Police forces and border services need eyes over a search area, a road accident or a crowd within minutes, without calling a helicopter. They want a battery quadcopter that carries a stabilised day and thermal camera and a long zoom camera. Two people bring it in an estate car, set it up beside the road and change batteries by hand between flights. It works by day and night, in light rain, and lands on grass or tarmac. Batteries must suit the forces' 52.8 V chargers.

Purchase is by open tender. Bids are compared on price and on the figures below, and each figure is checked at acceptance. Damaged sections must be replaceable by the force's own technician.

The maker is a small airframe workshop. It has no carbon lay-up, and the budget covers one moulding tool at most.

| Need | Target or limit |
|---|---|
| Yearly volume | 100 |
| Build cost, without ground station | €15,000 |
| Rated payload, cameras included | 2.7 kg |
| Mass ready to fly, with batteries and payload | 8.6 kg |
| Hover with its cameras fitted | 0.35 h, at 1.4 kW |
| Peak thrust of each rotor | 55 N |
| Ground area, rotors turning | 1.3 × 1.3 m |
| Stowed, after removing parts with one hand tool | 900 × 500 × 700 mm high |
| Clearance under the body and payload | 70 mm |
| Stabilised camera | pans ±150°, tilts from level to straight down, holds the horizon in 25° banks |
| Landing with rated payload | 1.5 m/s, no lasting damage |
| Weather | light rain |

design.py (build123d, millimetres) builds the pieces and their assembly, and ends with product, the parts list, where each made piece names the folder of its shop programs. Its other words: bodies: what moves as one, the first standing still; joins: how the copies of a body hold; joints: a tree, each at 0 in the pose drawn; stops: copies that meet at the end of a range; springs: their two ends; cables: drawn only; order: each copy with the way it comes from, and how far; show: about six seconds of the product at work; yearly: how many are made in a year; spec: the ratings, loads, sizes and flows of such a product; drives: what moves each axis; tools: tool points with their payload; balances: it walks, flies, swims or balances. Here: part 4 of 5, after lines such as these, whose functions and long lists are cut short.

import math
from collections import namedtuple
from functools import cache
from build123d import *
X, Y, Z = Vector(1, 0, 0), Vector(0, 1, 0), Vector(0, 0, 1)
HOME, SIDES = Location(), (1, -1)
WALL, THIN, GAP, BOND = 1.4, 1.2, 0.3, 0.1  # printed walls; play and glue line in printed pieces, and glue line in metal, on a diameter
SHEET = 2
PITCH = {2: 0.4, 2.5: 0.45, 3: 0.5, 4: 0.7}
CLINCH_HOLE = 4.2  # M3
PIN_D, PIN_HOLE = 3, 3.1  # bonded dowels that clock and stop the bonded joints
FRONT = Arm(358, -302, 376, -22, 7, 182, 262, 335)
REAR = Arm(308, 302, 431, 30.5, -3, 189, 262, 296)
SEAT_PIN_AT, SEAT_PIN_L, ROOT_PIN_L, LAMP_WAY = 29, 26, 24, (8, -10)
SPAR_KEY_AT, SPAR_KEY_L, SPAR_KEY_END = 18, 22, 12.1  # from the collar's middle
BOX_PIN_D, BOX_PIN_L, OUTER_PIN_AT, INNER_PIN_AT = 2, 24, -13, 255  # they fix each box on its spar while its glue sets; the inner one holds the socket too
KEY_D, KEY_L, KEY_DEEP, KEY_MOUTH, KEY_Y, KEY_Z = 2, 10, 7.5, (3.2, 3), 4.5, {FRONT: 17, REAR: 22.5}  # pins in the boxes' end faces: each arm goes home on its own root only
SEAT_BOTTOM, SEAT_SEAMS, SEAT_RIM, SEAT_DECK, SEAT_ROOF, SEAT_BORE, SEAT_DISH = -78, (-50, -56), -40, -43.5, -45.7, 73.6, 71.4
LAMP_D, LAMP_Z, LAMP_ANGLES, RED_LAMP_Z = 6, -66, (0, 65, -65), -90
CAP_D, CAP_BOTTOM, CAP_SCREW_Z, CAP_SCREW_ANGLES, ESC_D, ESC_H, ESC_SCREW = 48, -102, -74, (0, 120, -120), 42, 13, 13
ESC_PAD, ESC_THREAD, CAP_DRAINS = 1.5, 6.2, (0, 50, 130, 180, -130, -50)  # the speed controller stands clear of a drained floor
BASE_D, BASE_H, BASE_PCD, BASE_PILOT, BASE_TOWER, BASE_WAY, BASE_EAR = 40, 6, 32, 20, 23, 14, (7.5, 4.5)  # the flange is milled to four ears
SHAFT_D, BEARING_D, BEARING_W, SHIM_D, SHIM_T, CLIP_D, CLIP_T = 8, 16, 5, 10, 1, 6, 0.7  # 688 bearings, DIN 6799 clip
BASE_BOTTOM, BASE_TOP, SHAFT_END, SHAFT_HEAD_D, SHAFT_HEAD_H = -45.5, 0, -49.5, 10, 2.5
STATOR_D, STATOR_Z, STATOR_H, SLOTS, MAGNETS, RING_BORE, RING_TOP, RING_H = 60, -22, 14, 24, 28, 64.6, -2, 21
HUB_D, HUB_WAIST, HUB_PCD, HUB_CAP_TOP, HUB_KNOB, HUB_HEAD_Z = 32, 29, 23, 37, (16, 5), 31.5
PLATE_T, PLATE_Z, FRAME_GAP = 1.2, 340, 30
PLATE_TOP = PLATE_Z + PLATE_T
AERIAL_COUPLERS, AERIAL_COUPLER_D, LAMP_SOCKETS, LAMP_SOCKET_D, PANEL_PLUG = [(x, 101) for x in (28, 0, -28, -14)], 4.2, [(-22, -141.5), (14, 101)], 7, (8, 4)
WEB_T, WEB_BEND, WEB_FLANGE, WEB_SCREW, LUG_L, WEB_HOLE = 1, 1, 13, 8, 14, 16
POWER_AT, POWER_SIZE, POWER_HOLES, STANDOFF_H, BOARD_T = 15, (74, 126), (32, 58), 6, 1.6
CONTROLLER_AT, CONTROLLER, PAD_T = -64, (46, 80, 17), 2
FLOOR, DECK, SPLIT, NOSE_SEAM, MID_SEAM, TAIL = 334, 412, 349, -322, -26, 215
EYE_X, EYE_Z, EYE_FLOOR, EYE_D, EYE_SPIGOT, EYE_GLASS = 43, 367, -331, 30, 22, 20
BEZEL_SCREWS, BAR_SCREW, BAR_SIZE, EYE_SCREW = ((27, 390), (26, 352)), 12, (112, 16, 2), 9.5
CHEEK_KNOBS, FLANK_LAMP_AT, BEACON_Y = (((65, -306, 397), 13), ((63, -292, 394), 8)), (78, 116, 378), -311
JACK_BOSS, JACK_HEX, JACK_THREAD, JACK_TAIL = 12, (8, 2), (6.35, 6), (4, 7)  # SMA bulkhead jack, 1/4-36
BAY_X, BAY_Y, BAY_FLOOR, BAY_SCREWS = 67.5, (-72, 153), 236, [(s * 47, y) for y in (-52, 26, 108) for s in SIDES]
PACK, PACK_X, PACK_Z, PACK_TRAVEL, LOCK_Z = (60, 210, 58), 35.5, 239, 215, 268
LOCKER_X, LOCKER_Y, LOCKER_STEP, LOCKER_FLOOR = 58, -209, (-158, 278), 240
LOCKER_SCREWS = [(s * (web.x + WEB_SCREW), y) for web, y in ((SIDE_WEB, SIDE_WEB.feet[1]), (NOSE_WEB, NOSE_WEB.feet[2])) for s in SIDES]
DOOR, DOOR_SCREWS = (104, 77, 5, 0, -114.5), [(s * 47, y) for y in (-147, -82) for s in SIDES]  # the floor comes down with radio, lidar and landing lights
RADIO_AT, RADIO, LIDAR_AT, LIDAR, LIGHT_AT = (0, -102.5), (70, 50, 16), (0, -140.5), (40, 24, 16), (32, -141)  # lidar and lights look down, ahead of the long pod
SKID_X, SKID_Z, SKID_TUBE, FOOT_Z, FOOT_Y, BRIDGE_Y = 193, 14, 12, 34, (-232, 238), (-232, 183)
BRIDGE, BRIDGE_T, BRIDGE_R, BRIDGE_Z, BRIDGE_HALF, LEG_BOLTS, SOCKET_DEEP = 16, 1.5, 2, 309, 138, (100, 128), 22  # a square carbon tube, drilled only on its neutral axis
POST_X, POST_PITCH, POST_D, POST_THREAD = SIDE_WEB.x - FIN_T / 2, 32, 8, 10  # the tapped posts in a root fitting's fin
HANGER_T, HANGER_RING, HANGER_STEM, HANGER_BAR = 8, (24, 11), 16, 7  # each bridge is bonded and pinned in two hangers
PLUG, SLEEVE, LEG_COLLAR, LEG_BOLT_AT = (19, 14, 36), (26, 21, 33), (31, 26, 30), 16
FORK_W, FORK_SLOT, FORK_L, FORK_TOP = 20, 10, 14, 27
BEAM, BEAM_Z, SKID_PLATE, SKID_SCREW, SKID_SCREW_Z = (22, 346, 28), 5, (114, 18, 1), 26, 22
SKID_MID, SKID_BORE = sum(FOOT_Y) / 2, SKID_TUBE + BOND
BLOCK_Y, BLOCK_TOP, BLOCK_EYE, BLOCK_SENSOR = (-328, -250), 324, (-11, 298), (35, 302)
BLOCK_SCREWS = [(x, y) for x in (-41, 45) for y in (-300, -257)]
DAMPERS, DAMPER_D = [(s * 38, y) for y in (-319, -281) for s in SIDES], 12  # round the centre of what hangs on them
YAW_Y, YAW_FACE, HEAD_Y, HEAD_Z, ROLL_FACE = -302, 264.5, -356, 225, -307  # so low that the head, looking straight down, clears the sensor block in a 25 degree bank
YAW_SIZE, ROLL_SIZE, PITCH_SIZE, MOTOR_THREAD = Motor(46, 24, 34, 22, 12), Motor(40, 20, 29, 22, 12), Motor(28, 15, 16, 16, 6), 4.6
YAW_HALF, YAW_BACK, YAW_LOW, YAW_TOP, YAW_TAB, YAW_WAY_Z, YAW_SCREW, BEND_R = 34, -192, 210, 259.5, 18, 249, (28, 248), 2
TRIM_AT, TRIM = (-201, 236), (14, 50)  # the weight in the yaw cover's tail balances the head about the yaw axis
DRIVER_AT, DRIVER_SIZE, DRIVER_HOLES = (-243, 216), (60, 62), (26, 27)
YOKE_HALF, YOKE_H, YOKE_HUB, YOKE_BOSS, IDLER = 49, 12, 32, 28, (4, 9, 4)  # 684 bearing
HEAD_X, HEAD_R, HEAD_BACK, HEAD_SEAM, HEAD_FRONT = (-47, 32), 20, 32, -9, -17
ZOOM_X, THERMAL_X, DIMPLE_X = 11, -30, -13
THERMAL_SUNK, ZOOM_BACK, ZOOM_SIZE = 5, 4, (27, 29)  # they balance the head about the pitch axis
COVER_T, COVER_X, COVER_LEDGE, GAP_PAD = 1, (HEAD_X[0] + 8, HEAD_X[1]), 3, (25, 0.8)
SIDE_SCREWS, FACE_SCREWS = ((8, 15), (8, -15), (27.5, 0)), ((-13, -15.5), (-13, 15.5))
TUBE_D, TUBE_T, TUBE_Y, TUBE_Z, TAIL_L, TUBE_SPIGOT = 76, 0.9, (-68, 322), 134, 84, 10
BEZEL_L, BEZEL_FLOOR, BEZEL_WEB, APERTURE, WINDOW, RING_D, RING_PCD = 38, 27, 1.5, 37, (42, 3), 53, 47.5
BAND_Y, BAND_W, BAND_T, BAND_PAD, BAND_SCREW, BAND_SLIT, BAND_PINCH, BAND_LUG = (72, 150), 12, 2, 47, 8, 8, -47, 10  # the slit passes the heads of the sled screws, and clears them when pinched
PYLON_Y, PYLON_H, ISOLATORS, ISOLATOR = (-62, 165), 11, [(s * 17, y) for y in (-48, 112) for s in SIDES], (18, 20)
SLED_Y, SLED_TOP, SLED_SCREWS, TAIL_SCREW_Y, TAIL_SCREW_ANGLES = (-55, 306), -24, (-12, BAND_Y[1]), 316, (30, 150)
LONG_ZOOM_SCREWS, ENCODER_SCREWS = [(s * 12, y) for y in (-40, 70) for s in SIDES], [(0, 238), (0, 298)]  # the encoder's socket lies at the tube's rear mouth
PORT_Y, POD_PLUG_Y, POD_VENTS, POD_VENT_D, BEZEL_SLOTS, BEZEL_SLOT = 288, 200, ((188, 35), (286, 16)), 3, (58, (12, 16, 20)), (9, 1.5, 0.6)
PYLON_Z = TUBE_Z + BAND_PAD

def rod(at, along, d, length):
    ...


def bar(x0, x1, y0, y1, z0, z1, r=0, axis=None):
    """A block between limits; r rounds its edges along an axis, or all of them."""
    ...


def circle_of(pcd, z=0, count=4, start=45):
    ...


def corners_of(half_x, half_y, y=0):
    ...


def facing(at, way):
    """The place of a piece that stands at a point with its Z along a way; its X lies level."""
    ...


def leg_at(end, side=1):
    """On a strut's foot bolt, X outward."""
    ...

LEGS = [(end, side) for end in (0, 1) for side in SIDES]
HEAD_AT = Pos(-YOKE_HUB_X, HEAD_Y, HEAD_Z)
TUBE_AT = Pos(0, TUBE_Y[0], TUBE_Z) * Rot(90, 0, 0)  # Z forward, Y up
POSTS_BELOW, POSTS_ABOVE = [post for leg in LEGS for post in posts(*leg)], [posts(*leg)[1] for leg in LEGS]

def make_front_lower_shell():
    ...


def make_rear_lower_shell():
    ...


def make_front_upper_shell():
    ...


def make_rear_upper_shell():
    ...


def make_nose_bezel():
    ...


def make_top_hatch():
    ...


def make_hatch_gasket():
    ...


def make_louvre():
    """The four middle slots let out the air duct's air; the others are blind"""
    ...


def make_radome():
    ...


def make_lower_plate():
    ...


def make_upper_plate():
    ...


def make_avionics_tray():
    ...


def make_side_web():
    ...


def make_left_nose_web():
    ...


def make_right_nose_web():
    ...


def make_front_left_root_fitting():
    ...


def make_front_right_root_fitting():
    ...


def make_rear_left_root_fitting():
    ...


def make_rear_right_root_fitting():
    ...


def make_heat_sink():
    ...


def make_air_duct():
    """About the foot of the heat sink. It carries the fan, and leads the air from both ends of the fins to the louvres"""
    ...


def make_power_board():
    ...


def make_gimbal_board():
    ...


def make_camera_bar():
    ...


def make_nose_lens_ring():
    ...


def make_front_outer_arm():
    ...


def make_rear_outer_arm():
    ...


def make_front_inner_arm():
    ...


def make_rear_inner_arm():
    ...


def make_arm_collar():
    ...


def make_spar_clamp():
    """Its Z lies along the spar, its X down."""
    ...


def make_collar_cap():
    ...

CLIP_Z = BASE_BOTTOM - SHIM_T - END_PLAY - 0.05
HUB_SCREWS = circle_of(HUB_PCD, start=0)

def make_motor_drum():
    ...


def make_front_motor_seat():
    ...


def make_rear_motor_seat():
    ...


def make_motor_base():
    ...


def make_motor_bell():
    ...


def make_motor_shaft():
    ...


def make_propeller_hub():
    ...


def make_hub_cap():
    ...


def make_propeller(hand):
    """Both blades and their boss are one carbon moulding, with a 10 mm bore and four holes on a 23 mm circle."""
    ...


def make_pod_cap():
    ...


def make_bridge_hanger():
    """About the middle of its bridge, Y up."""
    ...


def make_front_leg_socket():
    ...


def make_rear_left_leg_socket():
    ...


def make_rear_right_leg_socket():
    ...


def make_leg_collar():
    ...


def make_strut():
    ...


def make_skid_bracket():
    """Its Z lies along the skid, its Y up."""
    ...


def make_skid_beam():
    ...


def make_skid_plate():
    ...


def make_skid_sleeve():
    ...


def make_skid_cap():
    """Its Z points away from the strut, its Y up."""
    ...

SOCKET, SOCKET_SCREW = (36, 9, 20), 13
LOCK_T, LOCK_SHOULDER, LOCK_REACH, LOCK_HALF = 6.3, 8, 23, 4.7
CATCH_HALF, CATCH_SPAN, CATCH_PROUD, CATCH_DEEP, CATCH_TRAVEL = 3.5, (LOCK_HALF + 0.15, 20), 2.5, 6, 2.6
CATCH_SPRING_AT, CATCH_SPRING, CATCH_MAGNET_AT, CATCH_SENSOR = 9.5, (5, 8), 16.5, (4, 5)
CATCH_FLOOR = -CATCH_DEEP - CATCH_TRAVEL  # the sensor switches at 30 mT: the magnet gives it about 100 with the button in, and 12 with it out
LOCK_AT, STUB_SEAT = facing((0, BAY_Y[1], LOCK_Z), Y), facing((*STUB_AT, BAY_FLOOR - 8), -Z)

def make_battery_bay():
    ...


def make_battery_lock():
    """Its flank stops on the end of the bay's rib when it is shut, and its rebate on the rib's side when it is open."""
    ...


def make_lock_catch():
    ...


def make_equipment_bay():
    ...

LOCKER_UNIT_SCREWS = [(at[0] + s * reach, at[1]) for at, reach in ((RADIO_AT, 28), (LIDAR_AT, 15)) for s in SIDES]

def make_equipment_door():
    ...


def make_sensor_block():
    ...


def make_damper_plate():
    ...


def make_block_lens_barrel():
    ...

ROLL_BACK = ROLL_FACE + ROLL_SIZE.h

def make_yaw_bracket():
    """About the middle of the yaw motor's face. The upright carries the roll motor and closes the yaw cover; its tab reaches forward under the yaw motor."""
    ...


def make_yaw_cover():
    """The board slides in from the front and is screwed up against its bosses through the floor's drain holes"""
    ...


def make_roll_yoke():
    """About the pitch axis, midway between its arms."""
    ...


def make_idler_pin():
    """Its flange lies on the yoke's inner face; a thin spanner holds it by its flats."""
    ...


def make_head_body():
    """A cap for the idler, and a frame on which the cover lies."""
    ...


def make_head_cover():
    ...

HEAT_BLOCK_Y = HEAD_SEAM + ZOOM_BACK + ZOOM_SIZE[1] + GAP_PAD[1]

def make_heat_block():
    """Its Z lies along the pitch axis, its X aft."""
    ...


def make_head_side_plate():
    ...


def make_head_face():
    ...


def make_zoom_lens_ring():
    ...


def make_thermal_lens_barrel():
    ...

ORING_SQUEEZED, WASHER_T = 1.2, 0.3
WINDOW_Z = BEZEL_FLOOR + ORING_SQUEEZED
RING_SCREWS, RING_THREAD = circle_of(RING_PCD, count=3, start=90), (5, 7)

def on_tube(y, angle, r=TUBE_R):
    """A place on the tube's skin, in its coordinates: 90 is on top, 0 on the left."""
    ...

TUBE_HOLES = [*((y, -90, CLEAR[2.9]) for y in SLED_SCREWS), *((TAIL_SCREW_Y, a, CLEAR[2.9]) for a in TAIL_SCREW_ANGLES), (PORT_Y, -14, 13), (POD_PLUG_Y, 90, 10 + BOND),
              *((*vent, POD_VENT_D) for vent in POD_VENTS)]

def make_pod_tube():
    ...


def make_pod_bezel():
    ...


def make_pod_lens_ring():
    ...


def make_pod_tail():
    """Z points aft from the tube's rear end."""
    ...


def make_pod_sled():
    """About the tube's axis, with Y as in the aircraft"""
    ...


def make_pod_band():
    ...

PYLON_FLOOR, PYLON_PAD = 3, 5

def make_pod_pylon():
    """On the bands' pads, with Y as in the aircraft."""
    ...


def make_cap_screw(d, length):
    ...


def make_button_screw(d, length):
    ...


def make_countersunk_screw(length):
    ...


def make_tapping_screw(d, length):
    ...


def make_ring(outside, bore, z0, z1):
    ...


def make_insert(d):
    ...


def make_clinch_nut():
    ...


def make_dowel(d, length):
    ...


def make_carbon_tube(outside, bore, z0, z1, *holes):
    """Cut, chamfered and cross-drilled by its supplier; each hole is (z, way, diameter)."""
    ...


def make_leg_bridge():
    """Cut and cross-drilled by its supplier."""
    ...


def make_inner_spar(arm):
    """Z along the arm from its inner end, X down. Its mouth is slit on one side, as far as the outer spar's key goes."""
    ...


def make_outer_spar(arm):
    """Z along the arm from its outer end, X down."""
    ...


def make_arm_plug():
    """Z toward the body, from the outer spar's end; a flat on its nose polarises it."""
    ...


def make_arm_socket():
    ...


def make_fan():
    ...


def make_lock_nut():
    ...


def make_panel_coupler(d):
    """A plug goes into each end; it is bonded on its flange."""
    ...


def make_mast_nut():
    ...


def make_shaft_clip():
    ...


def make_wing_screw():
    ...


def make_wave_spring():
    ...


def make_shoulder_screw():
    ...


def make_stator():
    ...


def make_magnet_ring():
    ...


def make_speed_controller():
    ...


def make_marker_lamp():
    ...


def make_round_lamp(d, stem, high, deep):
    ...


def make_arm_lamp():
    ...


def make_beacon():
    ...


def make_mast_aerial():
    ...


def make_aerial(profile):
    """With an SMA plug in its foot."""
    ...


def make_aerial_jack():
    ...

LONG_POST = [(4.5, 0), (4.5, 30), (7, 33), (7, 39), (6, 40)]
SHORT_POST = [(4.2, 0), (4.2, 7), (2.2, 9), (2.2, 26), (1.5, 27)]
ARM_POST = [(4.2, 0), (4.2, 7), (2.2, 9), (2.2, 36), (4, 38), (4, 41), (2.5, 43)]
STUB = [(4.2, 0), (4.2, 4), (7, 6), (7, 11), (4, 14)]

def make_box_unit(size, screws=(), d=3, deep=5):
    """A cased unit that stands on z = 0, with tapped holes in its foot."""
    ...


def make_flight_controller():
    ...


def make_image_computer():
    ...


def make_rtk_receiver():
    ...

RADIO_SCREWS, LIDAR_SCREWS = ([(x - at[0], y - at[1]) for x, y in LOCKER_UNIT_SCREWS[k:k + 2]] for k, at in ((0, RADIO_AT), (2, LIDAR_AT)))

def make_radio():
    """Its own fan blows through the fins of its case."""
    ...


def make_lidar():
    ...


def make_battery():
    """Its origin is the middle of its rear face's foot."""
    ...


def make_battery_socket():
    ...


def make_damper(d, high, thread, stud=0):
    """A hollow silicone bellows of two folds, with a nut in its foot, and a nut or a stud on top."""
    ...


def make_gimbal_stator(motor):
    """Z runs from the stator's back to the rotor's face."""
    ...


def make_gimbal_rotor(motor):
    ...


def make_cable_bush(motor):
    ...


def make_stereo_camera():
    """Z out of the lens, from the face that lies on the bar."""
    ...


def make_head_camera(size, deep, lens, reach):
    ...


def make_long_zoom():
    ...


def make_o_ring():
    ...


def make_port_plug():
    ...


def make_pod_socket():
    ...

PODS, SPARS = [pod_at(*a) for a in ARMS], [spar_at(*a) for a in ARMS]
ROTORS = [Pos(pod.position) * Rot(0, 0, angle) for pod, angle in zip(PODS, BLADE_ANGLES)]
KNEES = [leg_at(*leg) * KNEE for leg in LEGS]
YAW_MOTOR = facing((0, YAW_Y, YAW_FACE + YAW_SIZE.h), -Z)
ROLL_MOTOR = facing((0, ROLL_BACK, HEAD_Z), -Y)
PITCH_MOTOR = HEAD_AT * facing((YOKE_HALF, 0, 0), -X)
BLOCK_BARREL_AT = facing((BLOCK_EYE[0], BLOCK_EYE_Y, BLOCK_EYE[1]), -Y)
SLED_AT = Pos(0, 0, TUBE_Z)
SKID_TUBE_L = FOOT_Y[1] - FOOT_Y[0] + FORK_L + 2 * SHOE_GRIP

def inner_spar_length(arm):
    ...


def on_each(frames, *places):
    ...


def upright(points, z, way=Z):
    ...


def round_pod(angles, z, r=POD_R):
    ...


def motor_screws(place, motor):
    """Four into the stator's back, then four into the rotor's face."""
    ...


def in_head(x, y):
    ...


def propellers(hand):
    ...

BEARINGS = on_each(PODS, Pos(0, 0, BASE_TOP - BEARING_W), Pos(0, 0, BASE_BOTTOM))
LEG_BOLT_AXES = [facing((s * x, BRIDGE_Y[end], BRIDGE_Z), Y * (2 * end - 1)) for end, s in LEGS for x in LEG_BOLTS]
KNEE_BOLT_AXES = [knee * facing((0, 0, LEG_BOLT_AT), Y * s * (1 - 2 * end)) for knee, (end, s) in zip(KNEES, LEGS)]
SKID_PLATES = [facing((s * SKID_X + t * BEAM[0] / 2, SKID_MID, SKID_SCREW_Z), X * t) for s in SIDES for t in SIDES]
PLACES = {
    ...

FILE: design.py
    "Motor screw with thread lock": on_each(PODS, *upright(circle_of(BASE_PCD), SEAT_ROOF, -Z)),
    "Motor stator": on_each(PODS, Pos(0, 0, STATOR_Z)),
    "Bearing outer ring": BEARINGS, "Bearing inner ring": BEARINGS,
    "Magnet ring": on_each(ROTORS, Pos(0, 0, RING_TOP)),
    "Motor bell": ROTORS, "Motor shaft": ROTORS, "Propeller hub": ROTORS, "Hub cap": ROTORS,
    "Shaft shim": on_each(ROTORS, Pos(0, 0, BASE_TOP), Pos(0, 0, BASE_BOTTOM - SHIM_T)),
    "Shaft clip": on_each(ROTORS, Pos(0, 0, CLIP_Z - CLIP_T + 0.05)),
    "Hub screw": on_each(ROTORS, *upright(HUB_SCREWS, HUB_HEAD_Z)),
    "Propeller CW": propellers("CW"), "Propeller CCW": propellers("CCW"),
    "Speed controller": on_each(PODS, Pos(0, 0, CAP_BOTTOM + THIN + ESC_PAD)),
    "Controller screw": on_each(PODS, *upright([(0, s * ESC_SCREW) for s in SIDES], CAP_BOTTOM, -Z)),
    "Cap screw": round_pod(CAP_SCREW_ANGLES, CAP_SCREW_Z),
    "Amber lamp": round_pod(LAMP_ANGLES, LAMP_Z) + [facing((s * FLANK_LAMP_AT[0], *FLANK_LAMP_AT[1:]), X * s) for s in SIDES],
    "Red lamp": round_pod((0,), RED_LAMP_Z, CAP_D / 2 + 0.5),
    # landing gear
    "Leg bridge": [Pos(0, y, BRIDGE_Z) for y in BRIDGE_Y],
    "Bridge hanger": [facing((s * POST_X, BRIDGE_Y[end], BRIDGE_Z), X) for end, s in LEGS],
    "Hanger screw": upright(POSTS_BELOW, PLATE_Z - HANGER_BAR, -Z),
    "Stop pin": [facing((s * POST_X, BRIDGE_Y[end] - HANGER_RING[0] / 2, BRIDGE_Z), Y) for end, s in LEGS],
    "Skid pin": [facing((s * SKID_X - FORK_W / 2, y, SKID_Z), X) for s in SIDES for y in FOOT_Y],
    "Front leg socket": [Pos(0, BRIDGE_Y[0], BRIDGE_Z) * Rot(0, 0, a) for a in (0, 180)],
    "Rear left leg socket": [Pos(0, BRIDGE_Y[1], BRIDGE_Z)], "Rear right leg socket": [Pos(0, BRIDGE_Y[1], BRIDGE_Z)],
    "Strut": [leg_at(*leg) for leg in LEGS],
    "Leg collar": KNEES,
    "Leg bolt": on_each(LEG_BOLT_AXES, Pos(0, 0, SOCKET_DEEP / 2)),
    "Knee bolt": on_each(KNEE_BOLT_AXES, Pos(0, 0, LEG_COLLAR[1] / 2)),
    "Leg nut": on_each(LEG_BOLT_AXES, facing((0, 0, -SOCKET_DEEP / 2), -Z)) + on_each(KNEE_BOLT_AXES, facing((0, 0, -LEG_COLLAR[1] / 2), -Z)),
    "Skid tube": [facing((s * SKID_X, SKID_MID, SKID_Z), Y) for s in SIDES],
    "Skid beam": [Pos(s * SKID_X, SKID_MID, SKID_Z) for s in SIDES],
    "Skid bracket": [facing((s * SKID_X, FOOT_Y[end], SKID_Z), -Y * s) for end, s in LEGS],
    "Foot bolt": [facing((s * (SKID_X + FORK_W / 2), FOOT_Y[end], FOOT_Z), X * s) for end, s in LEGS],
    "Skid sleeve": [facing((s * SKID_X, FOOT_Y[end] + (1 - 2 * end) * FORK_L / 2, SKID_Z), Y * (1 - 2 * end)) for end, s in LEGS],
    "Skid cap": [facing((s * SKID_X, FOOT_Y[end] + (2 * end - 1) * FORK_L / 2, SKID_Z), Y * (2 * end - 1)) for end, s in LEGS],
    "Skid plate": SKID_PLATES,
    "Skid screw": on_each(SKID_PLATES, *(Pos(s * SKID_SCREW, 0, SKID_PLATE[2]) for s in SIDES)),
    # belly
    "Bay insert": upright(BAY_SCREWS + LOCKER_SCREWS, FLOOR),
    "Bay screw": upright(BAY_SCREWS + LOCKER_SCREWS, PLATE_TOP + WEB_T),
    "Equipment door": [Pos(0, 0, LOCKER_FLOOR)],
    "Door insert": upright(DOOR_SCREWS, LOCKER_FLOOR + THIN, -Z),
    "Door screw": upright(DOOR_SCREWS, LOCKER_FLOOR, -Z),
    "Battery": [Pos(s * PACK_X, BAY_Y[1], PACK_Z) for s in SIDES],
    "Battery socket": [Pos(s * PACK_X, BAY_Y[0] + WALL, LOCK_Z) for s in SIDES],
    "Socket screw": [facing((s * PACK_X + t * SOCKET_SCREW, BAY_Y[0], LOCK_Z), -Y) for s in SIDES for t in SIDES],
    "Battery lock": [LOCK_AT], "Lock spring washer": [LOCK_AT * Pos(0, 0, LOCK_T)], "Lock screw": [LOCK_AT * Pos(0, 0, LOCK_SHOULDER)],
    "Lock catch": [LOCK_AT], "Catch spring": [LOCK_AT * Pos(0, CATCH_SPRING_AT, CATCH_FLOOR)], "Catch magnet": [LOCK_AT * Pos(0, CATCH_MAGNET_AT, -CATCH_DEEP)],
    "Catch sensor": [LOCK_AT * facing((0, CATCH_MAGNET_AT, CATCH_FLOOR - 0.9), -Z)],
    "Radio": [Pos(*RADIO_AT, LOCKER_FLOOR + THIN)], "Lidar": [Pos(*LIDAR_AT, LOCKER_FLOOR + THIN)],
    "Unit screw": upright(LOCKER_UNIT_SCREWS, LOCKER_FLOOR, -Z),
    "Landing light": [facing((s * LIGHT_AT[0], LIGHT_AT[1], LOCKER_FLOOR), -Z) for s in SIDES],
    # sensor block and gimbal
    "Damper plate": [Pos(0, 0, BLOCK_TOP - SHEET)],
    "Gimbal damper": upright(DAMPERS, BLOCK_TOP),
    "Damper screw": upright(DAMPERS, BLOCK_TOP - SHEET, -Z) + upright(DAMPERS, PLATE_TOP),
    "Block screw": upright(BLOCK_SCREWS, BLOCK_TOP),
    "Block lens barrel": [BLOCK_BARREL_AT], "Pilot camera": [BLOCK_BARREL_AT * Pos(0, 0, 10)],
    "Yaw motor stator": [YAW_MOTOR], "Yaw motor rotor": [YAW_MOTOR], "Roll motor stator": [ROLL_MOTOR], "Roll motor rotor": [ROLL_MOTOR],
    "Pitch motor stator": [PITCH_MOTOR], "Pitch motor rotor": [PITCH_MOTOR],
    "Gimbal screw": motor_screws(YAW_MOTOR, YAW_SIZE) + motor_screws(ROLL_MOTOR, ROLL_SIZE) + motor_screws(PITCH_MOTOR, PITCH_SIZE),
    "Large cable bush": [YAW_MOTOR * Pos(0, 0, YAW_SIZE.h + SHEET), ROLL_MOTOR * facing((0, 0, -SHEET), -Z), facing((0, ROLL_BACK + SHEET, YAW_WAY_Z), Y), ROLL_MOTOR * Pos(0, 0, ROLL_SIZE.h + SHEET)],
    "Cable bush": [PITCH_MOTOR * facing((0, 0, -SHEET), -Z), PITCH_MOTOR * Pos(0, 0, PITCH_SIZE.h + SHEET)],
    "Yaw bracket": [Pos(0, YAW_Y, YAW_FACE)],
    "Cover screw": [facing((s * YAW_SCREW[0], ROLL_BACK, YAW_SCREW[1]), -Y) for s in SIDES],
    "Gimbal board": [Pos(0, *DRIVER_AT)],
    "Driver screw": upright(corners_of(*DRIVER_HOLES, DRIVER_AT[0]), DRIVER_AT[1], -Z),
    "Roll yoke": [HEAD_AT], "Head body": [HEAD_AT], "Head face": [HEAD_AT],
    "Head side plate": [HEAD_AT * facing((HEAD_X[1], 0, 0), X)],
    "Head cover": [HEAD_AT],
    "Heat block": [HEAD_AT * facing((ZOOM_X, 0, 0), X)],
    "Head screw": on_each([HEAD_AT], *(facing((HEAD_X[1] + SHEET, y, z), X) for y, z in SIDE_SCREWS)),
    "Face screw": on_each([HEAD_AT], *(facing((x, HEAD_FRONT + 4, z), -Y) for x, z in FACE_SCREWS)),
    "Idler outer ring": [HEAD_AT * facing((HEAD_X[0], 0, 0), X)], "Idler inner ring": [HEAD_AT * facing((HEAD_X[0], 0, 0), X)],
    "Idler pin": [HEAD_AT * facing((-YOKE_HALF, 0, 0), -X)],
    "Idler screw": [HEAD_AT * facing((-YOKE_HALF - SHEET, 0, 0), -X)],
    "Zoom lens ring": [in_head(ZOOM_X, HEAD_FRONT)], "Zoom window": [in_head(ZOOM_X, HEAD_FRONT)], "Zoom camera": [in_head(ZOOM_X, HEAD_SEAM + ZOOM_BACK)],
    "Thermal lens barrel": [in_head(THERMAL_X, HEAD_FRONT)], "Thermal window": [in_head(THERMAL_X, HEAD_FRONT - 10)], "Thermal camera": [in_head(THERMAL_X, HEAD_SEAM - THERMAL_SUNK)],
    "Trim weight": [facing((-TRIM[1] / 2, *TRIM_AT), X)],
    "Gap pad": [in_head(ZOOM_X, HEAT_BLOCK_Y)],
    # long pod
    "Pod tube": [TUBE_AT], "Pod bezel": [TUBE_AT], "Pod lens ring": [TUBE_AT],
    "Pod window": [TUBE_AT * Pos(0, 0, WINDOW_Z)], "Window seal": [TUBE_AT * Pos(0, 0, BEZEL_FLOOR + ORING_SQUEEZED / 2)],
    "Sealing washer": on_each([TUBE_AT], *upright(RING_SCREWS, BEZEL_FLOOR - BEZEL_WEB, -Z)),
    "Ring screw": on_each([TUBE_AT], *upright(RING_SCREWS, BEZEL_FLOOR - BEZEL_WEB - WASHER_T, -Z)),
    "Pod tail": [facing((0, TUBE_Y[1], TUBE_Z), Y)],
    "Tube screw": [TUBE_AT * on_tube(y, a) for y, a, _ in TUBE_HOLES[:4]],
    "Port plug": [TUBE_AT * on_tube(*TUBE_HOLES[4][:2])], "Pod socket": [TUBE_AT * on_tube(*TUBE_HOLES[5][:2])],
    "Pod vent": [TUBE_AT * on_tube(*vent) for vent in POD_VENTS],
    "Pod sled": [SLED_AT], "Long zoom camera": [SLED_AT * Pos(0, 0, SLED_TOP)],
    "Video encoder": [SLED_AT * Pos(0, sum(y for _, y in ENCODER_SCREWS) / 2, SLED_TOP)],
    "Sled screw": upright(LONG_ZOOM_SCREWS + ENCODER_SCREWS, TUBE_Z + SLED_TOP - 2, -Z),
    "Pod band": [facing((0, y, TUBE_Z), -Y) for y in BAND_Y],
    "Pinch screw": [facing((BAND_LUG, y, TUBE_Z + BAND_PINCH), X) for y in BAND_Y],
    "Pod pylon": [Pos(0, 0, PYLON_Z)],
    "Band screw": upright([(s * BAND_SCREW, y) for y in BAND_Y for s in SIDES], PYLON_Z + PYLON_FLOOR),
    "Pod isolator": upright(ISOLATORS, PYLON_Z + PYLON_H),
    "Isolator screw": upright(ISOLATORS, PYLON_Z + PYLON_H - PYLON_PAD, -Z),
}
ENCODER_FEET = [(0, s * (ENCODER_SCREWS[1][1] - ENCODER_SCREWS[0][1]) / 2) for s in SIDES]


def copies(name, piece):
    return [place * piece for place in PLACES[name]]


if __name__ == "__main__":
    assembly = Compound(children=[
        *copies("Lower plate", make_lower_plate()),  # Lower plate
        *copies("Upper plate", make_upper_plate()),  # Upper plate
        *copies("Avionics tray", make_avionics_tray()),  # Avionics tray
        *copies("Side web", make_side_web()),  # Side web
        *copies("Left nose web", make_left_nose_web()),  # Left nose web
        *copies("Right nose web", make_right_nose_web()),  # Right nose web
        *copies("Web nut", make_clinch_nut()),  # Web nut
        *copies("Web screw", make_button_screw(3, 5)),  # Web screw
        *copies("Front left root fitting", make_front_left_root_fitting()),  # Front left root fitting
        *copies("Front right root fitting", make_front_right_root_fitting()),  # Front right root fitting
        *copies("Rear left root fitting", make_rear_left_root_fitting()),  # Rear left root fitting
        *copies("Rear right root fitting", make_rear_right_root_fitting()),  # Rear right root fitting
        *copies("Root pin", make_dowel(PIN_D, ROOT_PIN_L)),  # Root pin
        *copies("Root bolt", make_button_screw(4, 8)),  # Root bolt
        *copies("Lap screw", make_button_screw(3, 6)),  # Lap screw
        *copies("Post screw", make_button_screw(4, 8)),  # Post screw
        *copies("Board standoff", make_ring(CLINCH_HOLE, 3, 0, STANDOFF_H)),  # Board standoff
        *copies("Power board", make_power_board()),  # Power board
        *copies("Board screw", make_button_screw(3, 6)),  # Board screw
        *copies("Avionics nut", make_clinch_nut()),  # Avionics nut
        *copies("Tray screw", make_button_screw(3, 5)),  # Tray screw
        *copies("Aerial coupler", make_panel_coupler(AERIAL_COUPLER_D - 2 * BOND)),  # Aerial coupler
        *copies("Lamp socket", make_panel_coupler(LAMP_SOCKET_D - 2 * BOND)),  # Lamp socket
        *copies("Foam pad", make_box_unit((*CONTROLLER[:2], PAD_T))),  # Foam pad
        *copies("Flight controller", make_flight_controller()),  # Flight controller
        *copies("Image computer", make_image_computer()),  # Image computer
        *copies("Heat sink", make_heat_sink()),  # Heat sink
        *copies("Air duct", make_air_duct()),  # Air duct
        *copies("Fan", make_fan()),  # Fan
        *copies("Fan screw", make_tapping_screw(2.2, 16)),  # Fan screw
        *copies("Sink screw", make_button_screw(3, 16)),  # Sink screw
        *copies("RTK receiver", make_rtk_receiver()),  # RTK receiver
        *copies("Receiver screw", make_button_screw(3, 6)),  # Receiver screw
        *copies("RTK antenna", make_box_unit((25, 25, 8))),  # RTK antenna
        *copies("Front lower shell", make_front_lower_shell()),  # Front lower shell
        *copies("Rear lower shell", make_rear_lower_shell()),  # Rear lower shell
        *copies("Front upper shell", make_front_upper_shell()),  # Front upper shell
        *copies("Rear upper shell", make_rear_upper_shell()),  # Rear upper shell
        *copies("Nose bezel", make_nose_bezel()),  # Nose bezel
        *copies("Battery bay", make_battery_bay()),  # Battery bay
        *copies("Equipment bay", make_equipment_bay()),  # Equipment bay
        *copies("Sensor block", make_sensor_block()),  # Sensor block
        *copies("Yaw cover", make_yaw_cover()),  # Yaw cover
        *copies("Shell screw", make_tapping_screw(2.9, 9.5)),  # Shell screw
        *copies("Bezel screw", make_tapping_screw(2.9, 16)),  # Bezel screw
        *copies("Hatch gasket", make_hatch_gasket()),  # Hatch gasket
        *copies("Top hatch", make_top_hatch()),  # Top hatch
        *copies("Hatch insert", make_insert(3)),  # Hatch insert
        *copies("Hatch screw", make_countersunk_screw(8)),  # Hatch screw
        *copies("Wing screw", make_wing_screw()),  # Wing screw
        *copies("Louvre", make_louvre()),  # Louvre
        *copies("Radome", make_radome()),  # Radome
        *copies("Mast antenna", make_mast_aerial()),  # Mast antenna
        *copies("Mast nut", make_mast_nut()),  # Mast nut
        *copies("Long post antenna", make_aerial(LONG_POST)),  # Long post antenna
        *copies("Short post antenna", make_aerial(SHORT_POST)),  # Short post antenna
        *copies("Arm post antenna", make_aerial(ARM_POST)),  # Arm post antenna
        *copies("Belly antenna", make_aerial(STUB)),  # Belly antenna
        *copies("Aerial jack", make_aerial_jack()),  # Aerial jack
        *copies("Large insert", make_insert(4)),  # Large insert
        *copies("Beacon", make_beacon()),  # Beacon
        *copies("Range sensor", make_round_lamp(11, 8, 4, 12)),  # Range sensor
        *copies("Nose range sensor", bar(-17, 17, -5, 5, 0, 6)),  # Nose range sensor
        *copies("Nose lens ring", make_nose_lens_ring()),  # Nose lens ring
        *copies("Nose lens window", rod((0, 0, 0), Z, EYE_GLASS, 2)),  # Nose lens window
        *copies("Camera bar", make_camera_bar()),  # Camera bar
        *copies("Bar screw", make_tapping_screw(2.9, 9.5)),  # Bar screw
        *copies("Stereo camera", make_stereo_camera()),  # Stereo camera
        *copies("Camera screw", make_cap_screw(2, 6)),  # Camera screw
        *copies("Front inner spar", make_inner_spar(FRONT)),  # Front inner spar
        *copies("Rear inner spar", make_inner_spar(REAR)),  # Rear inner spar
        *copies("Front outer spar", make_outer_spar(FRONT)),  # Front outer spar
        *copies("Rear outer spar", make_outer_spar(REAR)),  # Rear outer spar
        *copies("Seat pin", make_dowel(PIN_D, SEAT_PIN_L)),  # Seat pin
        *copies("Key pin", make_dowel(KEY_D, KEY_L)),  # Key pin
        *copies("Spar key", make_dowel(PIN_D, SPAR_KEY_L)),  # Spar key
        *copies("Box pin", make_dowel(BOX_PIN_D, BOX_PIN_L)),  # Box pin
        *copies("Arm plug", make_arm_plug()),  # Arm plug
        *copies("Arm socket", make_arm_socket()),  # Arm socket
        *copies("Front inner arm", make_front_inner_arm()),  # Front inner arm
        *copies("Rear inner arm", make_rear_inner_arm()),  # Rear inner arm
        *copies("Front outer arm", make_front_outer_arm()),  # Front outer arm
        *copies("Rear outer arm", make_rear_outer_arm()),  # Rear outer arm
        *copies("Arm collar", make_arm_collar()),  # Arm collar
        *copies("Spar clamp", make_spar_clamp()),  # Spar clamp
        *copies("Collar cap", make_collar_cap()),  # Collar cap
        *copies("Arm insert", make_insert(3)),  # Arm insert
        *copies("Collar screw", make_button_screw(3, 8)),  # Collar screw
        *copies("Clamp screw", make_button_screw(3, 14)),  # Clamp screw
        *copies("Arm lamp", make_arm_lamp()),  # Arm lamp
        *copies("Front motor seat", make_front_motor_seat()),  # Front motor seat
        *copies("Rear motor seat", make_rear_motor_seat()),  # Rear motor seat
        *copies("Motor drum", make_motor_drum()),  # Motor drum
        *copies("Motor base", make_motor_base()),  # Motor base
        *copies("Pod cap", make_pod_cap()),  # Pod cap
        *copies("Motor screw with thread lock", make_button_screw(4, 8)),  # Motor screw with thread lock
        *copies("Motor stator", make_stator()),  # Motor stator
        *copies("Bearing outer ring", make_ring(BEARING_D, 11, 0, BEARING_W)),  # Bearing outer ring
        *copies("Bearing inner ring", make_ring(10.6, SHAFT_D, 0, BEARING_W)),  # Bearing inner ring
        *copies("Magnet ring", make_magnet_ring()),  # Magnet ring
        *copies("Motor bell", make_motor_bell()),  # Motor bell
        *copies("Motor shaft", make_motor_shaft()),  # Motor shaft
        *copies("Propeller hub", make_propeller_hub()),  # Propeller hub
        *copies("Hub cap", make_hub_cap()),  # Hub cap

        *copies("Shaft shim", make_ring(SHIM_D, SHAFT_D + 0.1, 0, SHIM_T)),  # Shaft shim
        *copies("Shaft clip", make_shaft_clip()),  # Shaft clip
        *copies("Hub screw", make_cap_screw(3, 30)),  # Hub screw
        *copies("Propeller CW", make_propeller(-1)),  # Propeller CW
        *copies("Propeller CCW", make_propeller(1)),  # Propeller CCW
        *copies("Speed controller", make_speed_controller()),  # Speed controller
        *copies("Controller screw", make_button_screw(2.5, 8)),  # Controller screw
        *copies("Cap screw", make_tapping_screw(2.2, 6.5)),  # Cap screw
        *copies("Amber lamp", make_marker_lamp()),  # Amber lamp
        *copies("Red lamp", make_round_lamp(7, 5, 4, 3)),  # Red lamp
        *copies("Leg bridge", make_leg_bridge()),  # Leg bridge
        *copies("Bridge hanger", make_bridge_hanger()),  # Bridge hanger
        *copies("Hanger screw", make_button_screw(4, 16)),  # Hanger screw
        *copies("Stop pin", make_dowel(PIN_D, HANGER_RING[0])),  # Stop pin
        *copies("Skid pin", make_dowel(PIN_D, FORK_W)),  # Skid pin
        *copies("Front leg socket", make_front_leg_socket()),  # Front leg socket
        *copies("Rear left leg socket", make_rear_left_leg_socket()),  # Rear left leg socket
        *copies("Rear right leg socket", make_rear_right_leg_socket()),  # Rear right leg socket
        *copies("Strut", make_strut()),  # Strut
        *copies("Leg collar", make_leg_collar()),  # Leg collar
        *copies("Leg bolt", make_button_screw(4, 30)),  # Leg bolt
        *copies("Knee bolt", make_button_screw(4, 35)),  # Knee bolt
        *copies("Leg nut", make_lock_nut()),  # Leg nut
        *copies("Skid tube", make_carbon_tube(SKID_TUBE, SKID_TUBE - 2, -SKID_TUBE_L / 2, SKID_TUBE_L / 2, *((y - SKID_MID, X, PIN_HOLE) for y in FOOT_Y))),  # Skid tube
        *copies("Skid beam", make_skid_beam()),  # Skid beam
        *copies("Skid bracket", make_skid_bracket()),  # Skid bracket
        *copies("Foot bolt", make_button_screw(4, 20)),  # Foot bolt
        *copies("Skid sleeve", make_skid_sleeve()),  # Skid sleeve
        *copies("Skid cap", make_skid_cap()),  # Skid cap
        *copies("Skid plate", make_skid_plate()),  # Skid plate
        *copies("Skid screw", make_tapping_screw(2.9, 9.5)),  # Skid screw
        *copies("Bay insert", make_insert(3)),  # Bay insert
        *copies("Bay screw", make_button_screw(3, 14)),  # Bay screw
        *copies("Equipment door", make_equipment_door()),  # Equipment door
        *copies("Door insert", make_insert(3)),  # Door insert
        *copies("Door screw", make_button_screw(3, 6)),  # Door screw
        *copies("Battery", make_battery()),  # Battery
        *copies("Battery socket", make_battery_socket()),  # Battery socket
        *copies("Socket screw", make_button_screw(3, 6)),  # Socket screw
        *copies("Battery lock", make_battery_lock()),  # Battery lock
        *copies("Lock spring washer", make_wave_spring()),  # Lock spring washer
        *copies("Lock screw", make_shoulder_screw()),  # Lock screw
        *copies("Lock catch", make_lock_catch()),  # Lock catch
        *copies("Catch spring", make_ring(CATCH_SPRING[0], CATCH_SPRING[0] - 0.8, 0, CATCH_SPRING[1])),  # Catch spring
        *copies("Catch magnet", rod((0, 0, 0), Z, 3, 1)),  # Catch magnet
        *copies("Catch sensor", rod((0, 0, 0), Z, *CATCH_SENSOR)),  # Catch sensor
        *copies("Radio", make_radio()),  # Radio
        *copies("Lidar", make_lidar()),  # Lidar
        *copies("Unit screw", make_button_screw(3, 5)),  # Unit screw
        *copies("Landing light", make_round_lamp(18, 14, 3, 10)),  # Landing light
        *copies("Damper plate", make_damper_plate()),  # Damper plate
        *copies("Gimbal damper", make_damper(DAMPER_D, PLATE_Z - BLOCK_TOP, 3)),  # Gimbal damper
        *copies("Damper screw", make_button_screw(3, 6)),  # Damper screw
        *copies("Block screw", make_tapping_screw(2.9, 9.5)),  # Block screw
        *copies("Block lens barrel", make_block_lens_barrel()),  # Block lens barrel
        *copies("Pilot camera", make_round_lamp(13, 12, 6, 14)),  # Pilot camera
        *copies("Yaw motor stator", make_gimbal_stator(YAW_SIZE)),  # Yaw motor stator
        *copies("Yaw motor rotor", make_gimbal_rotor(YAW_SIZE)),  # Yaw motor rotor
        *copies("Roll motor stator", make_gimbal_stator(ROLL_SIZE)),  # Roll motor stator
        *copies("Roll motor rotor", make_gimbal_rotor(ROLL_SIZE)),  # Roll motor rotor
        *copies("Pitch motor stator", make_gimbal_stator(PITCH_SIZE)),  # Pitch motor stator
        *copies("Pitch motor rotor", make_gimbal_rotor(PITCH_SIZE)),  # Pitch motor rotor
        *copies("Gimbal screw", make_button_screw(2.5, 6)),  # Gimbal screw
        *copies("Large cable bush", make_cable_bush(ROLL_SIZE)),  # Large cable bush
        *copies("Cable bush", make_cable_bush(PITCH_SIZE)),  # Cable bush
        *copies("Yaw bracket", make_yaw_bracket()),  # Yaw bracket
        *copies("Cover screw", make_tapping_screw(2.9, 9.5)),  # Cover screw
        *copies("Gimbal board", make_gimbal_board()),  # Gimbal board
        *copies("Driver screw", make_tapping_screw(2.2, 6.5)),  # Driver screw
        *copies("Roll yoke", make_roll_yoke()),  # Roll yoke
        *copies("Head body", make_head_body()),  # Head body
        *copies("Head face", make_head_face()),  # Head face
        *copies("Head side plate", make_head_side_plate()),  # Head side plate
        *copies("Head cover", make_head_cover()),  # Head cover
        *copies("Heat block", make_heat_block()),  # Heat block
        *copies("Head screw", make_tapping_screw(2.2, 6.5)),  # Head screw
        *copies("Face screw", make_tapping_screw(2.2, 9.5)),  # Face screw
        *copies("Idler outer ring", make_ring(IDLER[1], 6, 0, IDLER[2])),  # Idler outer ring
        *copies("Idler inner ring", make_ring(5.6, IDLER[0], 0, IDLER[2])),  # Idler inner ring
        *copies("Idler pin", make_idler_pin()),  # Idler pin
        *copies("Idler screw", make_button_screw(2.5, 6)),  # Idler screw
        *copies("Zoom lens ring", make_zoom_lens_ring()),  # Zoom lens ring
        *copies("Zoom window", rod((0, 0, 0), Z, 26, 2)),  # Zoom window
        *copies("Zoom camera", make_head_camera(*ZOOM_SIZE, 22, 7 + ZOOM_BACK)),  # Zoom camera
        *copies("Thermal lens barrel", make_thermal_lens_barrel()),  # Thermal lens barrel
        *copies("Thermal window", rod((0, 0, 0), Z, 17, 1.5)),  # Thermal window
        *copies("Thermal camera", make_head_camera(21, 13, 13, 15 - THERMAL_SUNK)),  # Thermal camera
        *copies("Trim weight", rod((0, 0, 0), Z, *TRIM)),  # Trim weight
        *copies("Gap pad", make_box_unit((GAP_PAD[0], *GAP_PAD))),  # Gap pad
        *copies("Pod tube", make_pod_tube()),  # Pod tube
        *copies("Pod bezel", make_pod_bezel()),  # Pod bezel
        *copies("Pod lens ring", make_pod_lens_ring()),  # Pod lens ring
        *copies("Pod window", rod((0, 0, 0), Z, *WINDOW)),  # Pod window
        *copies("Window seal", make_o_ring()),  # Window seal
        *copies("Sealing washer", make_ring(5, 2.2, 0, WASHER_T)),  # Sealing washer
        *copies("Ring screw", make_cap_screw(2, 6)),  # Ring screw
        *copies("Pod tail", make_pod_tail()),  # Pod tail
        *copies("Tube screw", make_tapping_screw(2.9, 9.5)),  # Tube screw
        *copies("Port plug", make_port_plug()),  # Port plug
        *copies("Pod vent", make_round_lamp(4.5, POD_VENT_D - BOND, 0.8, 2)),  # Pod vent
        *copies("Pod socket", make_pod_socket()),  # Pod socket
        *copies("Pod sled", make_pod_sled()),  # Pod sled
        *copies("Long zoom camera", make_long_zoom()),  # Long zoom camera
        *copies("Video encoder", make_box_unit((42, 72, 14), ENCODER_FEET)),  # Video encoder
        *copies("Sled screw", make_button_screw(3, 6)),  # Sled screw
        *copies("Pod band", make_pod_band()),  # Pod band
        *copies("Pinch screw", make_cap_screw(4, 20)),  # Pinch screw
        *copies("Pod pylon", make_pod_pylon()),  # Pod pylon
        *copies("Band screw", make_button_screw(3, 8)),  # Band screw
        *copies("Pod isolator", make_damper(*ISOLATOR, 4, 8)),  # Pod isolator
        *copies("Isolator screw", make_button_screw(4, 10)),  # Isolator screw
    ])


# ---------------------------------------------------------------- what the pieces are

NYLON, ALUMINIUM = "PA12", "aluminium 6061-T6"
GREY, DARK, BLACK, OLIVE_PAINT, SILVER_PAINT = "#55575a paint", "#414346 paint", "#1c1d1f paint", "#575753 paint", "#8a8a88 paint"
BARE_METAL, BLACK_METAL, DARK_METAL = "aluminium", "#1f2022 anodised aluminium", "#3f4144 anodised aluminium"
OLIVE_METAL, SILVER_METAL = "#65655e anodised aluminium", "#80807e anodised aluminium"
BLACK_STEEL, BLACK_PLASTIC, GLASS, AMBER = "blackened steel", "#1c1d1f plastic", "#12141c plastic", "#d98a2b plastic"
ROTOR_MOTOR = "frameless brushless outrunner motor kit 6014, 24 slots, 28 magnets, 160 rpm/V, 52.8 V 1200 W"
YAW_UNIT = "hollow-shaft brushless gimbal motor 4108 with magnetic encoder and end stops, 12 V 0.15 N m"
ROLL_UNIT = "hollow-shaft brushless gimbal motor 3506 with magnetic encoder and end stops, 12 V 0.08 N m"
PITCH_UNIT = "hollow-shaft brushless gimbal motor 2205 with magnetic encoder and end stops, 12 V 0.03 N m"
SPAR_TUBE = "carbon tube with a glass outer ply, chamfered and cross-drilled,"  # the glass keeps the carbon off the aluminium
ARM_COUPLER = "of a blind-mate connector, two 30 A power and four signal contacts, 100 V"


def made(folder, material, finish, threads=()):
    return {"folder": folder, "material": material, "finish": finish, **({"threads": threads} if threads else {})}


def unit(name, material, finish, grams, threads=()):
    return {"bought": name, "material": material, "finish": finish, "grams": grams, **({"threads": threads} if threads else {})}


def female(d, at, into, deep):
    return {"male": False, "d": d, "pitch": PITCH[d], "from": tuple(Vector(at)), "to": tuple(Vector(at) + into * deep)}


def male(d, at, into, long):
    return {**female(d, at, into, long), "male": True}


def sma(thread):
    return [{**thread(4, (0, 0, 0), Z, JACK_THREAD[1]), "d": JACK_THREAD[0], "pitch": 0.706}]


def stator_threads(motor):
    return [female(2.5, p, Z, MOTOR_THREAD) for p in circle_of(motor.stator_pcd)]


def rotor_threads(motor):
    return [female(2.5, p, -Z, MOTOR_THREAD) for p in circle_of(motor.rotor_pcd, motor.h)]


PIECES = {
    "Lower plate": made("lower_plate", ALUMINIUM, BLACK_METAL),
    "Upper plate": made("upper_plate", ALUMINIUM, BLACK_METAL),
    "Avionics tray": made("avionics_tray", ALUMINIUM, BLACK_METAL),
    "Side web": made("side_web", "aluminium 5052-H32", BLACK_METAL),
    "Left nose web": made("left_nose_web", "aluminium 5052-H32", BLACK_METAL),
    "Right nose web": made("right_nose_web", "aluminium 5052-H32", BLACK_METAL),
    "Front left root fitting": made("front_left_root_fitting", ALUMINIUM, BLACK_METAL),
    "Front right root fitting": made("front_right_root_fitting", ALUMINIUM, BLACK_METAL),
    "Rear left root fitting": made("rear_left_root_fitting", ALUMINIUM, BLACK_METAL),
    "Rear right root fitting": made("rear_right_root_fitting", ALUMINIUM, BLACK_METAL),
    "Power board": made("power_board", "FR4", "green plastic"),
    "Heat sink": made("heat_sink", ALUMINIUM, BLACK_METAL),
    "Air duct": made("air_duct", NYLON, "#2a2a2a plastic"),
    "Front lower shell": made("front_lower_shell", NYLON, GREY),
    "Rear lower shell": made("rear_lower_shell", NYLON, GREY),
    "Front upper shell": made("front_upper_shell", NYLON, GREY),
    "Rear upper shell": made("rear_upper_shell", NYLON, GREY),
    "Nose bezel": made("nose_bezel", NYLON, GREY),
    "Battery bay": made("battery_bay", NYLON, DARK),
    "Equipment bay": made("equipment_bay", NYLON, DARK),
    "Equipment door": made("equipment_door", NYLON, DARK),
    "Sensor block": made("sensor_block", NYLON, DARK),
    "Yaw cover": made("yaw_cover", NYLON, DARK),
    "Hatch gasket": made("hatch_gasket", "foam", "black rubber"),
    "Top hatch": made("top_hatch", NYLON, GREY),
    "Louvre": made("louvre", NYLON, BLACK),
    "Radome": made("radome", NYLON, DARK),
    "Nose lens ring": made("nose_lens_ring", ALUMINIUM, BLACK_METAL),
    "Camera bar": made("camera_bar", ALUMINIUM, BLACK_METAL),
    "Front inner arm": made("front_inner_arm", NYLON, GREY),
    "Rear inner arm": made("rear_inner_arm", NYLON, GREY),
    "Front outer arm": made("front_outer_arm", NYLON, GREY),
    "Rear outer arm": made("rear_outer_arm", NYLON, GREY),
    "Arm collar": made("arm_collar", NYLON, DARK),
    "Spar clamp": made("spar_clamp", ALUMINIUM, BLACK_METAL),
    "Collar cap": made("collar_cap", NYLON, BLACK),
    "Front motor seat": made("front_motor_seat", ALUMINIUM, OLIVE_METAL),
    "Rear motor seat": made("rear_motor_seat", ALUMINIUM, OLIVE_METAL),
    "Motor drum": made("motor_drum", ALUMINIUM, OLIVE_METAL),
    "Motor base": made("motor_base", ALUMINIUM, BLACK_METAL),
    "Pod cap": made("pod_cap", NYLON, OLIVE_PAINT),
    "Motor bell": made("motor_bell", ALUMINIUM, BLACK_METAL),
    "Motor shaft": made("motor_shaft", "stainless steel 303", "stainless steel"),
    "Propeller hub": made("propeller_hub", ALUMINIUM, BLACK_METAL),
    "Hub cap": made("hub_cap", ALUMINIUM, BLACK_METAL),
    "Bridge hanger": made("bridge_hanger", ALUMINIUM, BLACK_METAL),
    "Front leg socket": made("front_leg_socket", NYLON, DARK),
    "Rear left leg socket": made("rear_left_leg_socket", NYLON, DARK),
    "Rear right leg socket": made("rear_right_leg_socket", NYLON, DARK),
    "Strut": made("strut", NYLON, DARK),
    "Leg collar": made("leg_collar", NYLON, BLACK),
    "Skid beam": made("skid_beam", NYLON, DARK),
    "Skid bracket": made("skid_bracket", ALUMINIUM, BLACK_METAL),
    "Skid sleeve": made("skid_sleeve", "acetal (POM)", "black plastic"),
    "Skid cap": made("skid_cap", "rubber EPDM", "#3c3e41 rubber"),
    "Skid plate": made("skid_plate", ALUMINIUM, BLACK_METAL),
    "Battery lock": made("battery_lock", NYLON, BLACK),
    "Lock catch": made("lock_catch", NYLON, "#2a2a2a plastic"),
    "Damper plate": made("damper_plate", ALUMINIUM, DARK_METAL),
    "Block lens barrel": made("block_lens_barrel", ALUMINIUM, DARK_METAL),
    "Yaw bracket": made("yaw_bracket", "aluminium 5052-H32", DARK_METAL),
    "Gimbal board": made("gimbal_board", "FR4", "green plastic"),
    "Roll yoke": made("roll_yoke", "aluminium 5052-H32", DARK_METAL),
    "Idler pin": made("idler_pin", "stainless steel 303", "stainless steel"),
    "Head body": made("head_body", NYLON, DARK),
    "Head face": made("head_face", NYLON, DARK),
    "Head side plate": made("head_side_plate", ALUMINIUM, DARK_METAL),
    "Head cover": made("head_cover", "aluminium 5052-H32", DARK_METAL),
    "Heat block": made("heat_block", ALUMINIUM, BARE_METAL),
    "Zoom lens ring": made("zoom_lens_ring", ALUMINIUM, BLACK_METAL),
    "Thermal lens barrel": made("thermal_lens_barrel", ALUMINIUM, DARK_METAL),
    "Pod tube": made("pod_tube", ALUMINIUM, SILVER_METAL),
    "Pod bezel": made("pod_bezel", ALUMINIUM, DARK_METAL),
    "Pod lens ring": made("pod_lens_ring", ALUMINIUM, DARK_METAL),
    "Pod tail": made("pod_tail", NYLON, SILVER_PAINT),
    "Pod sled": made("pod_sled", NYLON, "#2a2a2a plastic"),
    "Pod band": made("pod_band", ALUMINIUM, BLACK_METAL),
    "Pod pylon": made("pod_pylon", NYLON, BLACK),
    "Foam pad": unit("adhesive damping foam 46 x 80 x 2", "foam", "black rubber", 2),
    "Flight controller": unit("flight controller 5 V 2.5 W, twin inertial units and barometers", "plastic", BLACK_PLASTIC, 60),
    "Image computer": unit("image computer module 12 V 15 W", "aluminium", "#2f5d3a plastic", 65),
    "Fan": unit("ball-bearing fan 40 x 40 x 10, 5 V 0.8 W, 14 m3/h", "plastic", BLACK_PLASTIC, 14),
    "RTK receiver": unit("dual-antenna RTK receiver 5 V 0.6 W", "plastic", "#2f5d3a plastic", 14),
    "RTK antenna": unit("active GNSS patch antenna 25 x 25", "ceramic", "#d8cdb5 plastic", 14),
    "Wing screw": unit("wing screw M4 x 10", "stainless steel", BLACK_STEEL, 5, [male(4, (0, 0, 0), -Z, 10)]),
    "Mast antenna": unit("mast antenna 2.4 and 5.8 GHz, 50 ohm, bulkhead stud", "plastic", BLACK_PLASTIC, 22, [{**male(4, (0, 0, 0), -Z, 8), "d": 6, "pitch": 0.75}]),
    "Long post antenna": unit("stub antenna 5.8 GHz, SMA plug", "plastic", BLACK_PLASTIC, 6, sma(female)),
    "Short post antenna": unit("stub antenna 2.4 GHz, SMA plug", "plastic", BLACK_PLASTIC, 3, sma(female)),
    "Arm post antenna": unit("stub antenna 900 MHz, SMA plug", "plastic", BLACK_PLASTIC, 4, sma(female)),
    "Belly antenna": unit("mushroom antenna 5.8 GHz, SMA plug", "plastic", BLACK_PLASTIC, 4, sma(female)),
    "Aerial jack": unit("SMA bulkhead jack, 50 ohm, on a coaxial lead with an MMCX plug", "brass", "brass", 2.5, sma(male)),
    "Aerial coupler": unit("flanged MMCX bulkhead coupler, jack to jack, 50 ohm", "brass", "brass", 1),
    "Lamp socket": unit("keyed flanged panel connector with a socket at each end, 2 ways, 3 A", "nylon", BLACK_PLASTIC, 1),
    "Beacon": unit("LED strobe beacon 12 V 2 W", "plastic", "#4a4c4f plastic", 4),
    "Range sensor": unit("infrared range sensor 5 V 0.1 W", "plastic", BLACK_PLASTIC, 2),
    "Nose range sensor": unit("time-of-flight sensor with window 5 V 0.3 W", "plastic", BLACK_PLASTIC, 4),
    "Nose lens window": unit("coated glass window 20 x 2", "glass", GLASS, 1.6),
    "Stereo camera": unit("global-shutter camera module 5 V 0.5 W", "plastic", BLACK_PLASTIC, 9, [female(2, (s * EYE_SCREW, 0, 0), -Z, 5) for s in SIDES]),
    "Front inner spar": unit(f"slit {SPAR_TUBE} 22 x 20 x {inner_spar_length(FRONT)}", "carbon fibre", BLACK_PLASTIC, 18),
    "Rear inner spar": unit(f"slit {SPAR_TUBE} 22 x 20 x {inner_spar_length(REAR)}", "carbon fibre", BLACK_PLASTIC, 13),
    "Front outer spar": unit(f"telescoping {SPAR_TUBE} 20 x 18 x 222, front holes", "carbon fibre", BLACK_PLASTIC, 20.5),
    "Rear outer spar": unit(f"telescoping {SPAR_TUBE} 20 x 18 x 222, rear holes", "carbon fibre", BLACK_PLASTIC, 20.5),
    "Arm plug": unit(f"keyed plug {ARM_COUPLER}", "plastic", BLACK_PLASTIC, 5),
    "Arm socket": unit(f"cross-drilled socket {ARM_COUPLER}", "plastic", BLACK_PLASTIC, 5.5),
    "Arm lamp": unit("amber LED bar 12 V 0.5 W", "plastic", AMBER, 1.5),
    "Motor stator": unit(ROTOR_MOTOR, "steel", "copper", 146),
    "Magnet ring": unit(ROTOR_MOTOR, "steel", BLACK_STEEL, 67),
    "Shaft shim": unit("shim ring 8 x 10 x 1", "stainless steel", "stainless steel", 0.3),
    "Propeller CW": unit("balanced one-piece carbon propeller 18 x 8, clockwise, 7500 rpm at most", "carbon fibre", "#5c5e61 plastic", 42),
    "Propeller CCW": unit("balanced one-piece carbon propeller 18 x 8, anticlockwise, 7500 rpm at most", "carbon fibre", "#5c5e61 plastic", 42),
    "Speed controller": unit("potted sensorless field-oriented speed controller 12S, 100 V switches, 40 A, PWM and CAN, with 12 V lamp outputs", "aluminium", "#2f5d3a plastic", 31, [female(2.5, (0, s * ESC_SCREW, 0), Z, ESC_THREAD) for s in SIDES]),
    "Amber lamp": unit("amber LED marker lamp 12 V 0.2 W", "plastic", AMBER, 0.5),
    "Red lamp": unit("red LED position lamp 12 V 0.2 W", "plastic", "#c0392b plastic", 0.4),
    "Skid tube": unit(f"{SPAR_TUBE} 12 x 10 x {SKID_TUBE_L}", "carbon fibre", BLACK_PLASTIC, 30),
    "Leg bridge": unit(f"square roll-wrapped {SPAR_TUBE} 16 x 16 x 1.5 x 276", "carbon fibre", BLACK_PLASTIC, 36),
    "Battery": unit("hard-cased smart lithium battery pack 12S 52.8 V 5.935 Ah 274 Wh for parallel use, with fuse, precharge, charge and discharge switches, SMBus gauge, button and handle", "plastic", BLACK_PLASTIC, 1350),
    "Battery socket": unit("keyed blade connector with lead-in, two 60 A power and four signal contacts, 100 V", "plastic", BLACK_PLASTIC, 15, [female(3, (s * SOCKET_SCREW, 0, 0), Y, 6) for s in SIDES]),
    "Catch spring": unit("compression spring 5 x 0.4, free 12, 3 N at 8", "spring steel", "stainless steel", 0.1),
    "Catch sensor": unit("Hall switch 4 x 5, 5 V 0.01 W", "plastic", BLACK_PLASTIC, 0.3),
    "Lock screw": unit("shoulder screw 5 x 8, M4", "stainless steel", BLACK_STEEL, 3, [male(4, (0, 0, -LOCK_SHOULDER), -Z, 7)]),
    "Radio": unit("encrypted command and video radio 12 V 8 W, in a finned case with a fan", "aluminium", BARE_METAL, 78, [female(3, (*p, 0), Z, 5) for p in RADIO_SCREWS]),
    "Lidar": unit("downward lidar altimeter 5 V 0.7 W", "plastic", BLACK_PLASTIC, 15, [female(3, (*p, 0), Z, 5) for p in LIDAR_SCREWS]),
    "Landing light": unit("LED landing light 12 V 2 W", "aluminium", GLASS, 6),
    "Gimbal damper": unit("hollow silicone bellows damper 12 x 16, M3, 2.5 N/mm", "silicone", "black rubber", 2, [female(3, (0, 0, 0), Z, 5.1), female(3, (0, 0, PLATE_Z - BLOCK_TOP), -Z, 5.1)]),
    "Pilot camera": unit("bullet pilot camera 5 V 1 W", "plastic", GLASS, 8),
    "Yaw motor stator": unit(YAW_UNIT, "aluminium", BLACK_METAL, 57, stator_threads(YAW_SIZE)),
    "Yaw motor rotor": unit(YAW_UNIT, "aluminium", DARK_METAL, 36, rotor_threads(YAW_SIZE)),
    "Roll motor stator": unit(ROLL_UNIT, "aluminium", BLACK_METAL, 42, stator_threads(ROLL_SIZE)),
    "Roll motor rotor": unit(ROLL_UNIT, "aluminium", DARK_METAL, 26, rotor_threads(ROLL_SIZE)),
    "Pitch motor stator": unit(PITCH_UNIT, "aluminium", BLACK_METAL, 18, stator_threads(PITCH_SIZE)),
    "Pitch motor rotor": unit(PITCH_UNIT, "aluminium", DARK_METAL, 12, rotor_threads(PITCH_SIZE)),
    "Large cable bush": unit("nylon snap bush 14 x 12 for 2 mm panels", "nylon", BLACK_PLASTIC, 0.2),
    "Cable bush": unit("nylon snap bush 8 x 6 for 2 mm panels", "nylon", BLACK_PLASTIC, 0.1),
    "Zoom window": unit("coated glass window 26 x 2", "glass", GLASS, 2.7),
    "Zoom camera": unit("zoom camera module 48 MP with inertial unit and video hub 5 V 3 W, cooled through its back", "aluminium", BLACK_METAL, 45),
    "Thermal window": unit("germanium window 17 x 1.5", "glass", GLASS, 1.8),
    "Thermal camera": unit("thermal camera core 640 x 512 5 V 1 W, cooled through its front flange", "aluminium", BLACK_METAL, 20),
    "Trim weight": unit("brass rod 14 x 50", "brass", "brass", 65),
    "Gap pad": unit("adhesive thermal gap pad 25 x 25 x 1, 3 W/m K, drawn squeezed", "silicone", "#8fa3b8 rubber", 1.6),
    "Pod window": unit("coated glass window 42 x 3", "glass", GLASS, 10),
    "Port plug": unit("rubber blind grommet 13", "rubber", "black rubber", 1),
    "Pod vent": unit("bonded membrane vent 3", "nylon", BLACK_PLASTIC, 0.1),
    "Pod socket": unit("sealed keyed circular connector, 8 pins, 12 V 2 A", "plastic", BLACK_PLASTIC, 9),
    "Long zoom camera": unit("block camera with 30 x zoom 12 V 5 W", "plastic", BLACK_PLASTIC, 290, [female(3, (*p, 0), Z, 6) for p in LONG_ZOOM_SCREWS]),
    "Video encoder": unit("video encoder module 12 V 4 W", "aluminium", "#2f5d3a plastic", 40, [female(3, (*p, 0), Z, 5) for p in ENCODER_FEET]),
    "Pod isolator": unit("hollow silicone bellows isolator 18 x 20, M4, 3.4 N/mm for 4 mm and then stiffening, 200 N at most", "silicone", "black rubber", 6, [female(4, (0, 0, 0), Z, 6.8), male(4, (0, 0, ISOLATOR[1]), Z, 8)]),
    "Web nut": {"bought": "CLINCH M3"},
    "Web screw": {"bought": "ISO7380 M3x5", "finish": BLACK_STEEL},  # their grip is short: they are set with medium thread lock
    "Root pin": {"bought": "ISO2338 3x24"},
    "Seat pin": {"bought": "ISO2338 3x26"},
    "Key pin": {"bought": "ISO2338 2x10"},
    "Spar key": {"bought": "ISO2338 3x22"},
    "Box pin": {"bought": "ISO2338 2x24"},
    "Stop pin": {"bought": "ISO2338 3x24"},
    "Skid pin": {"bought": "ISO2338 3x20"},
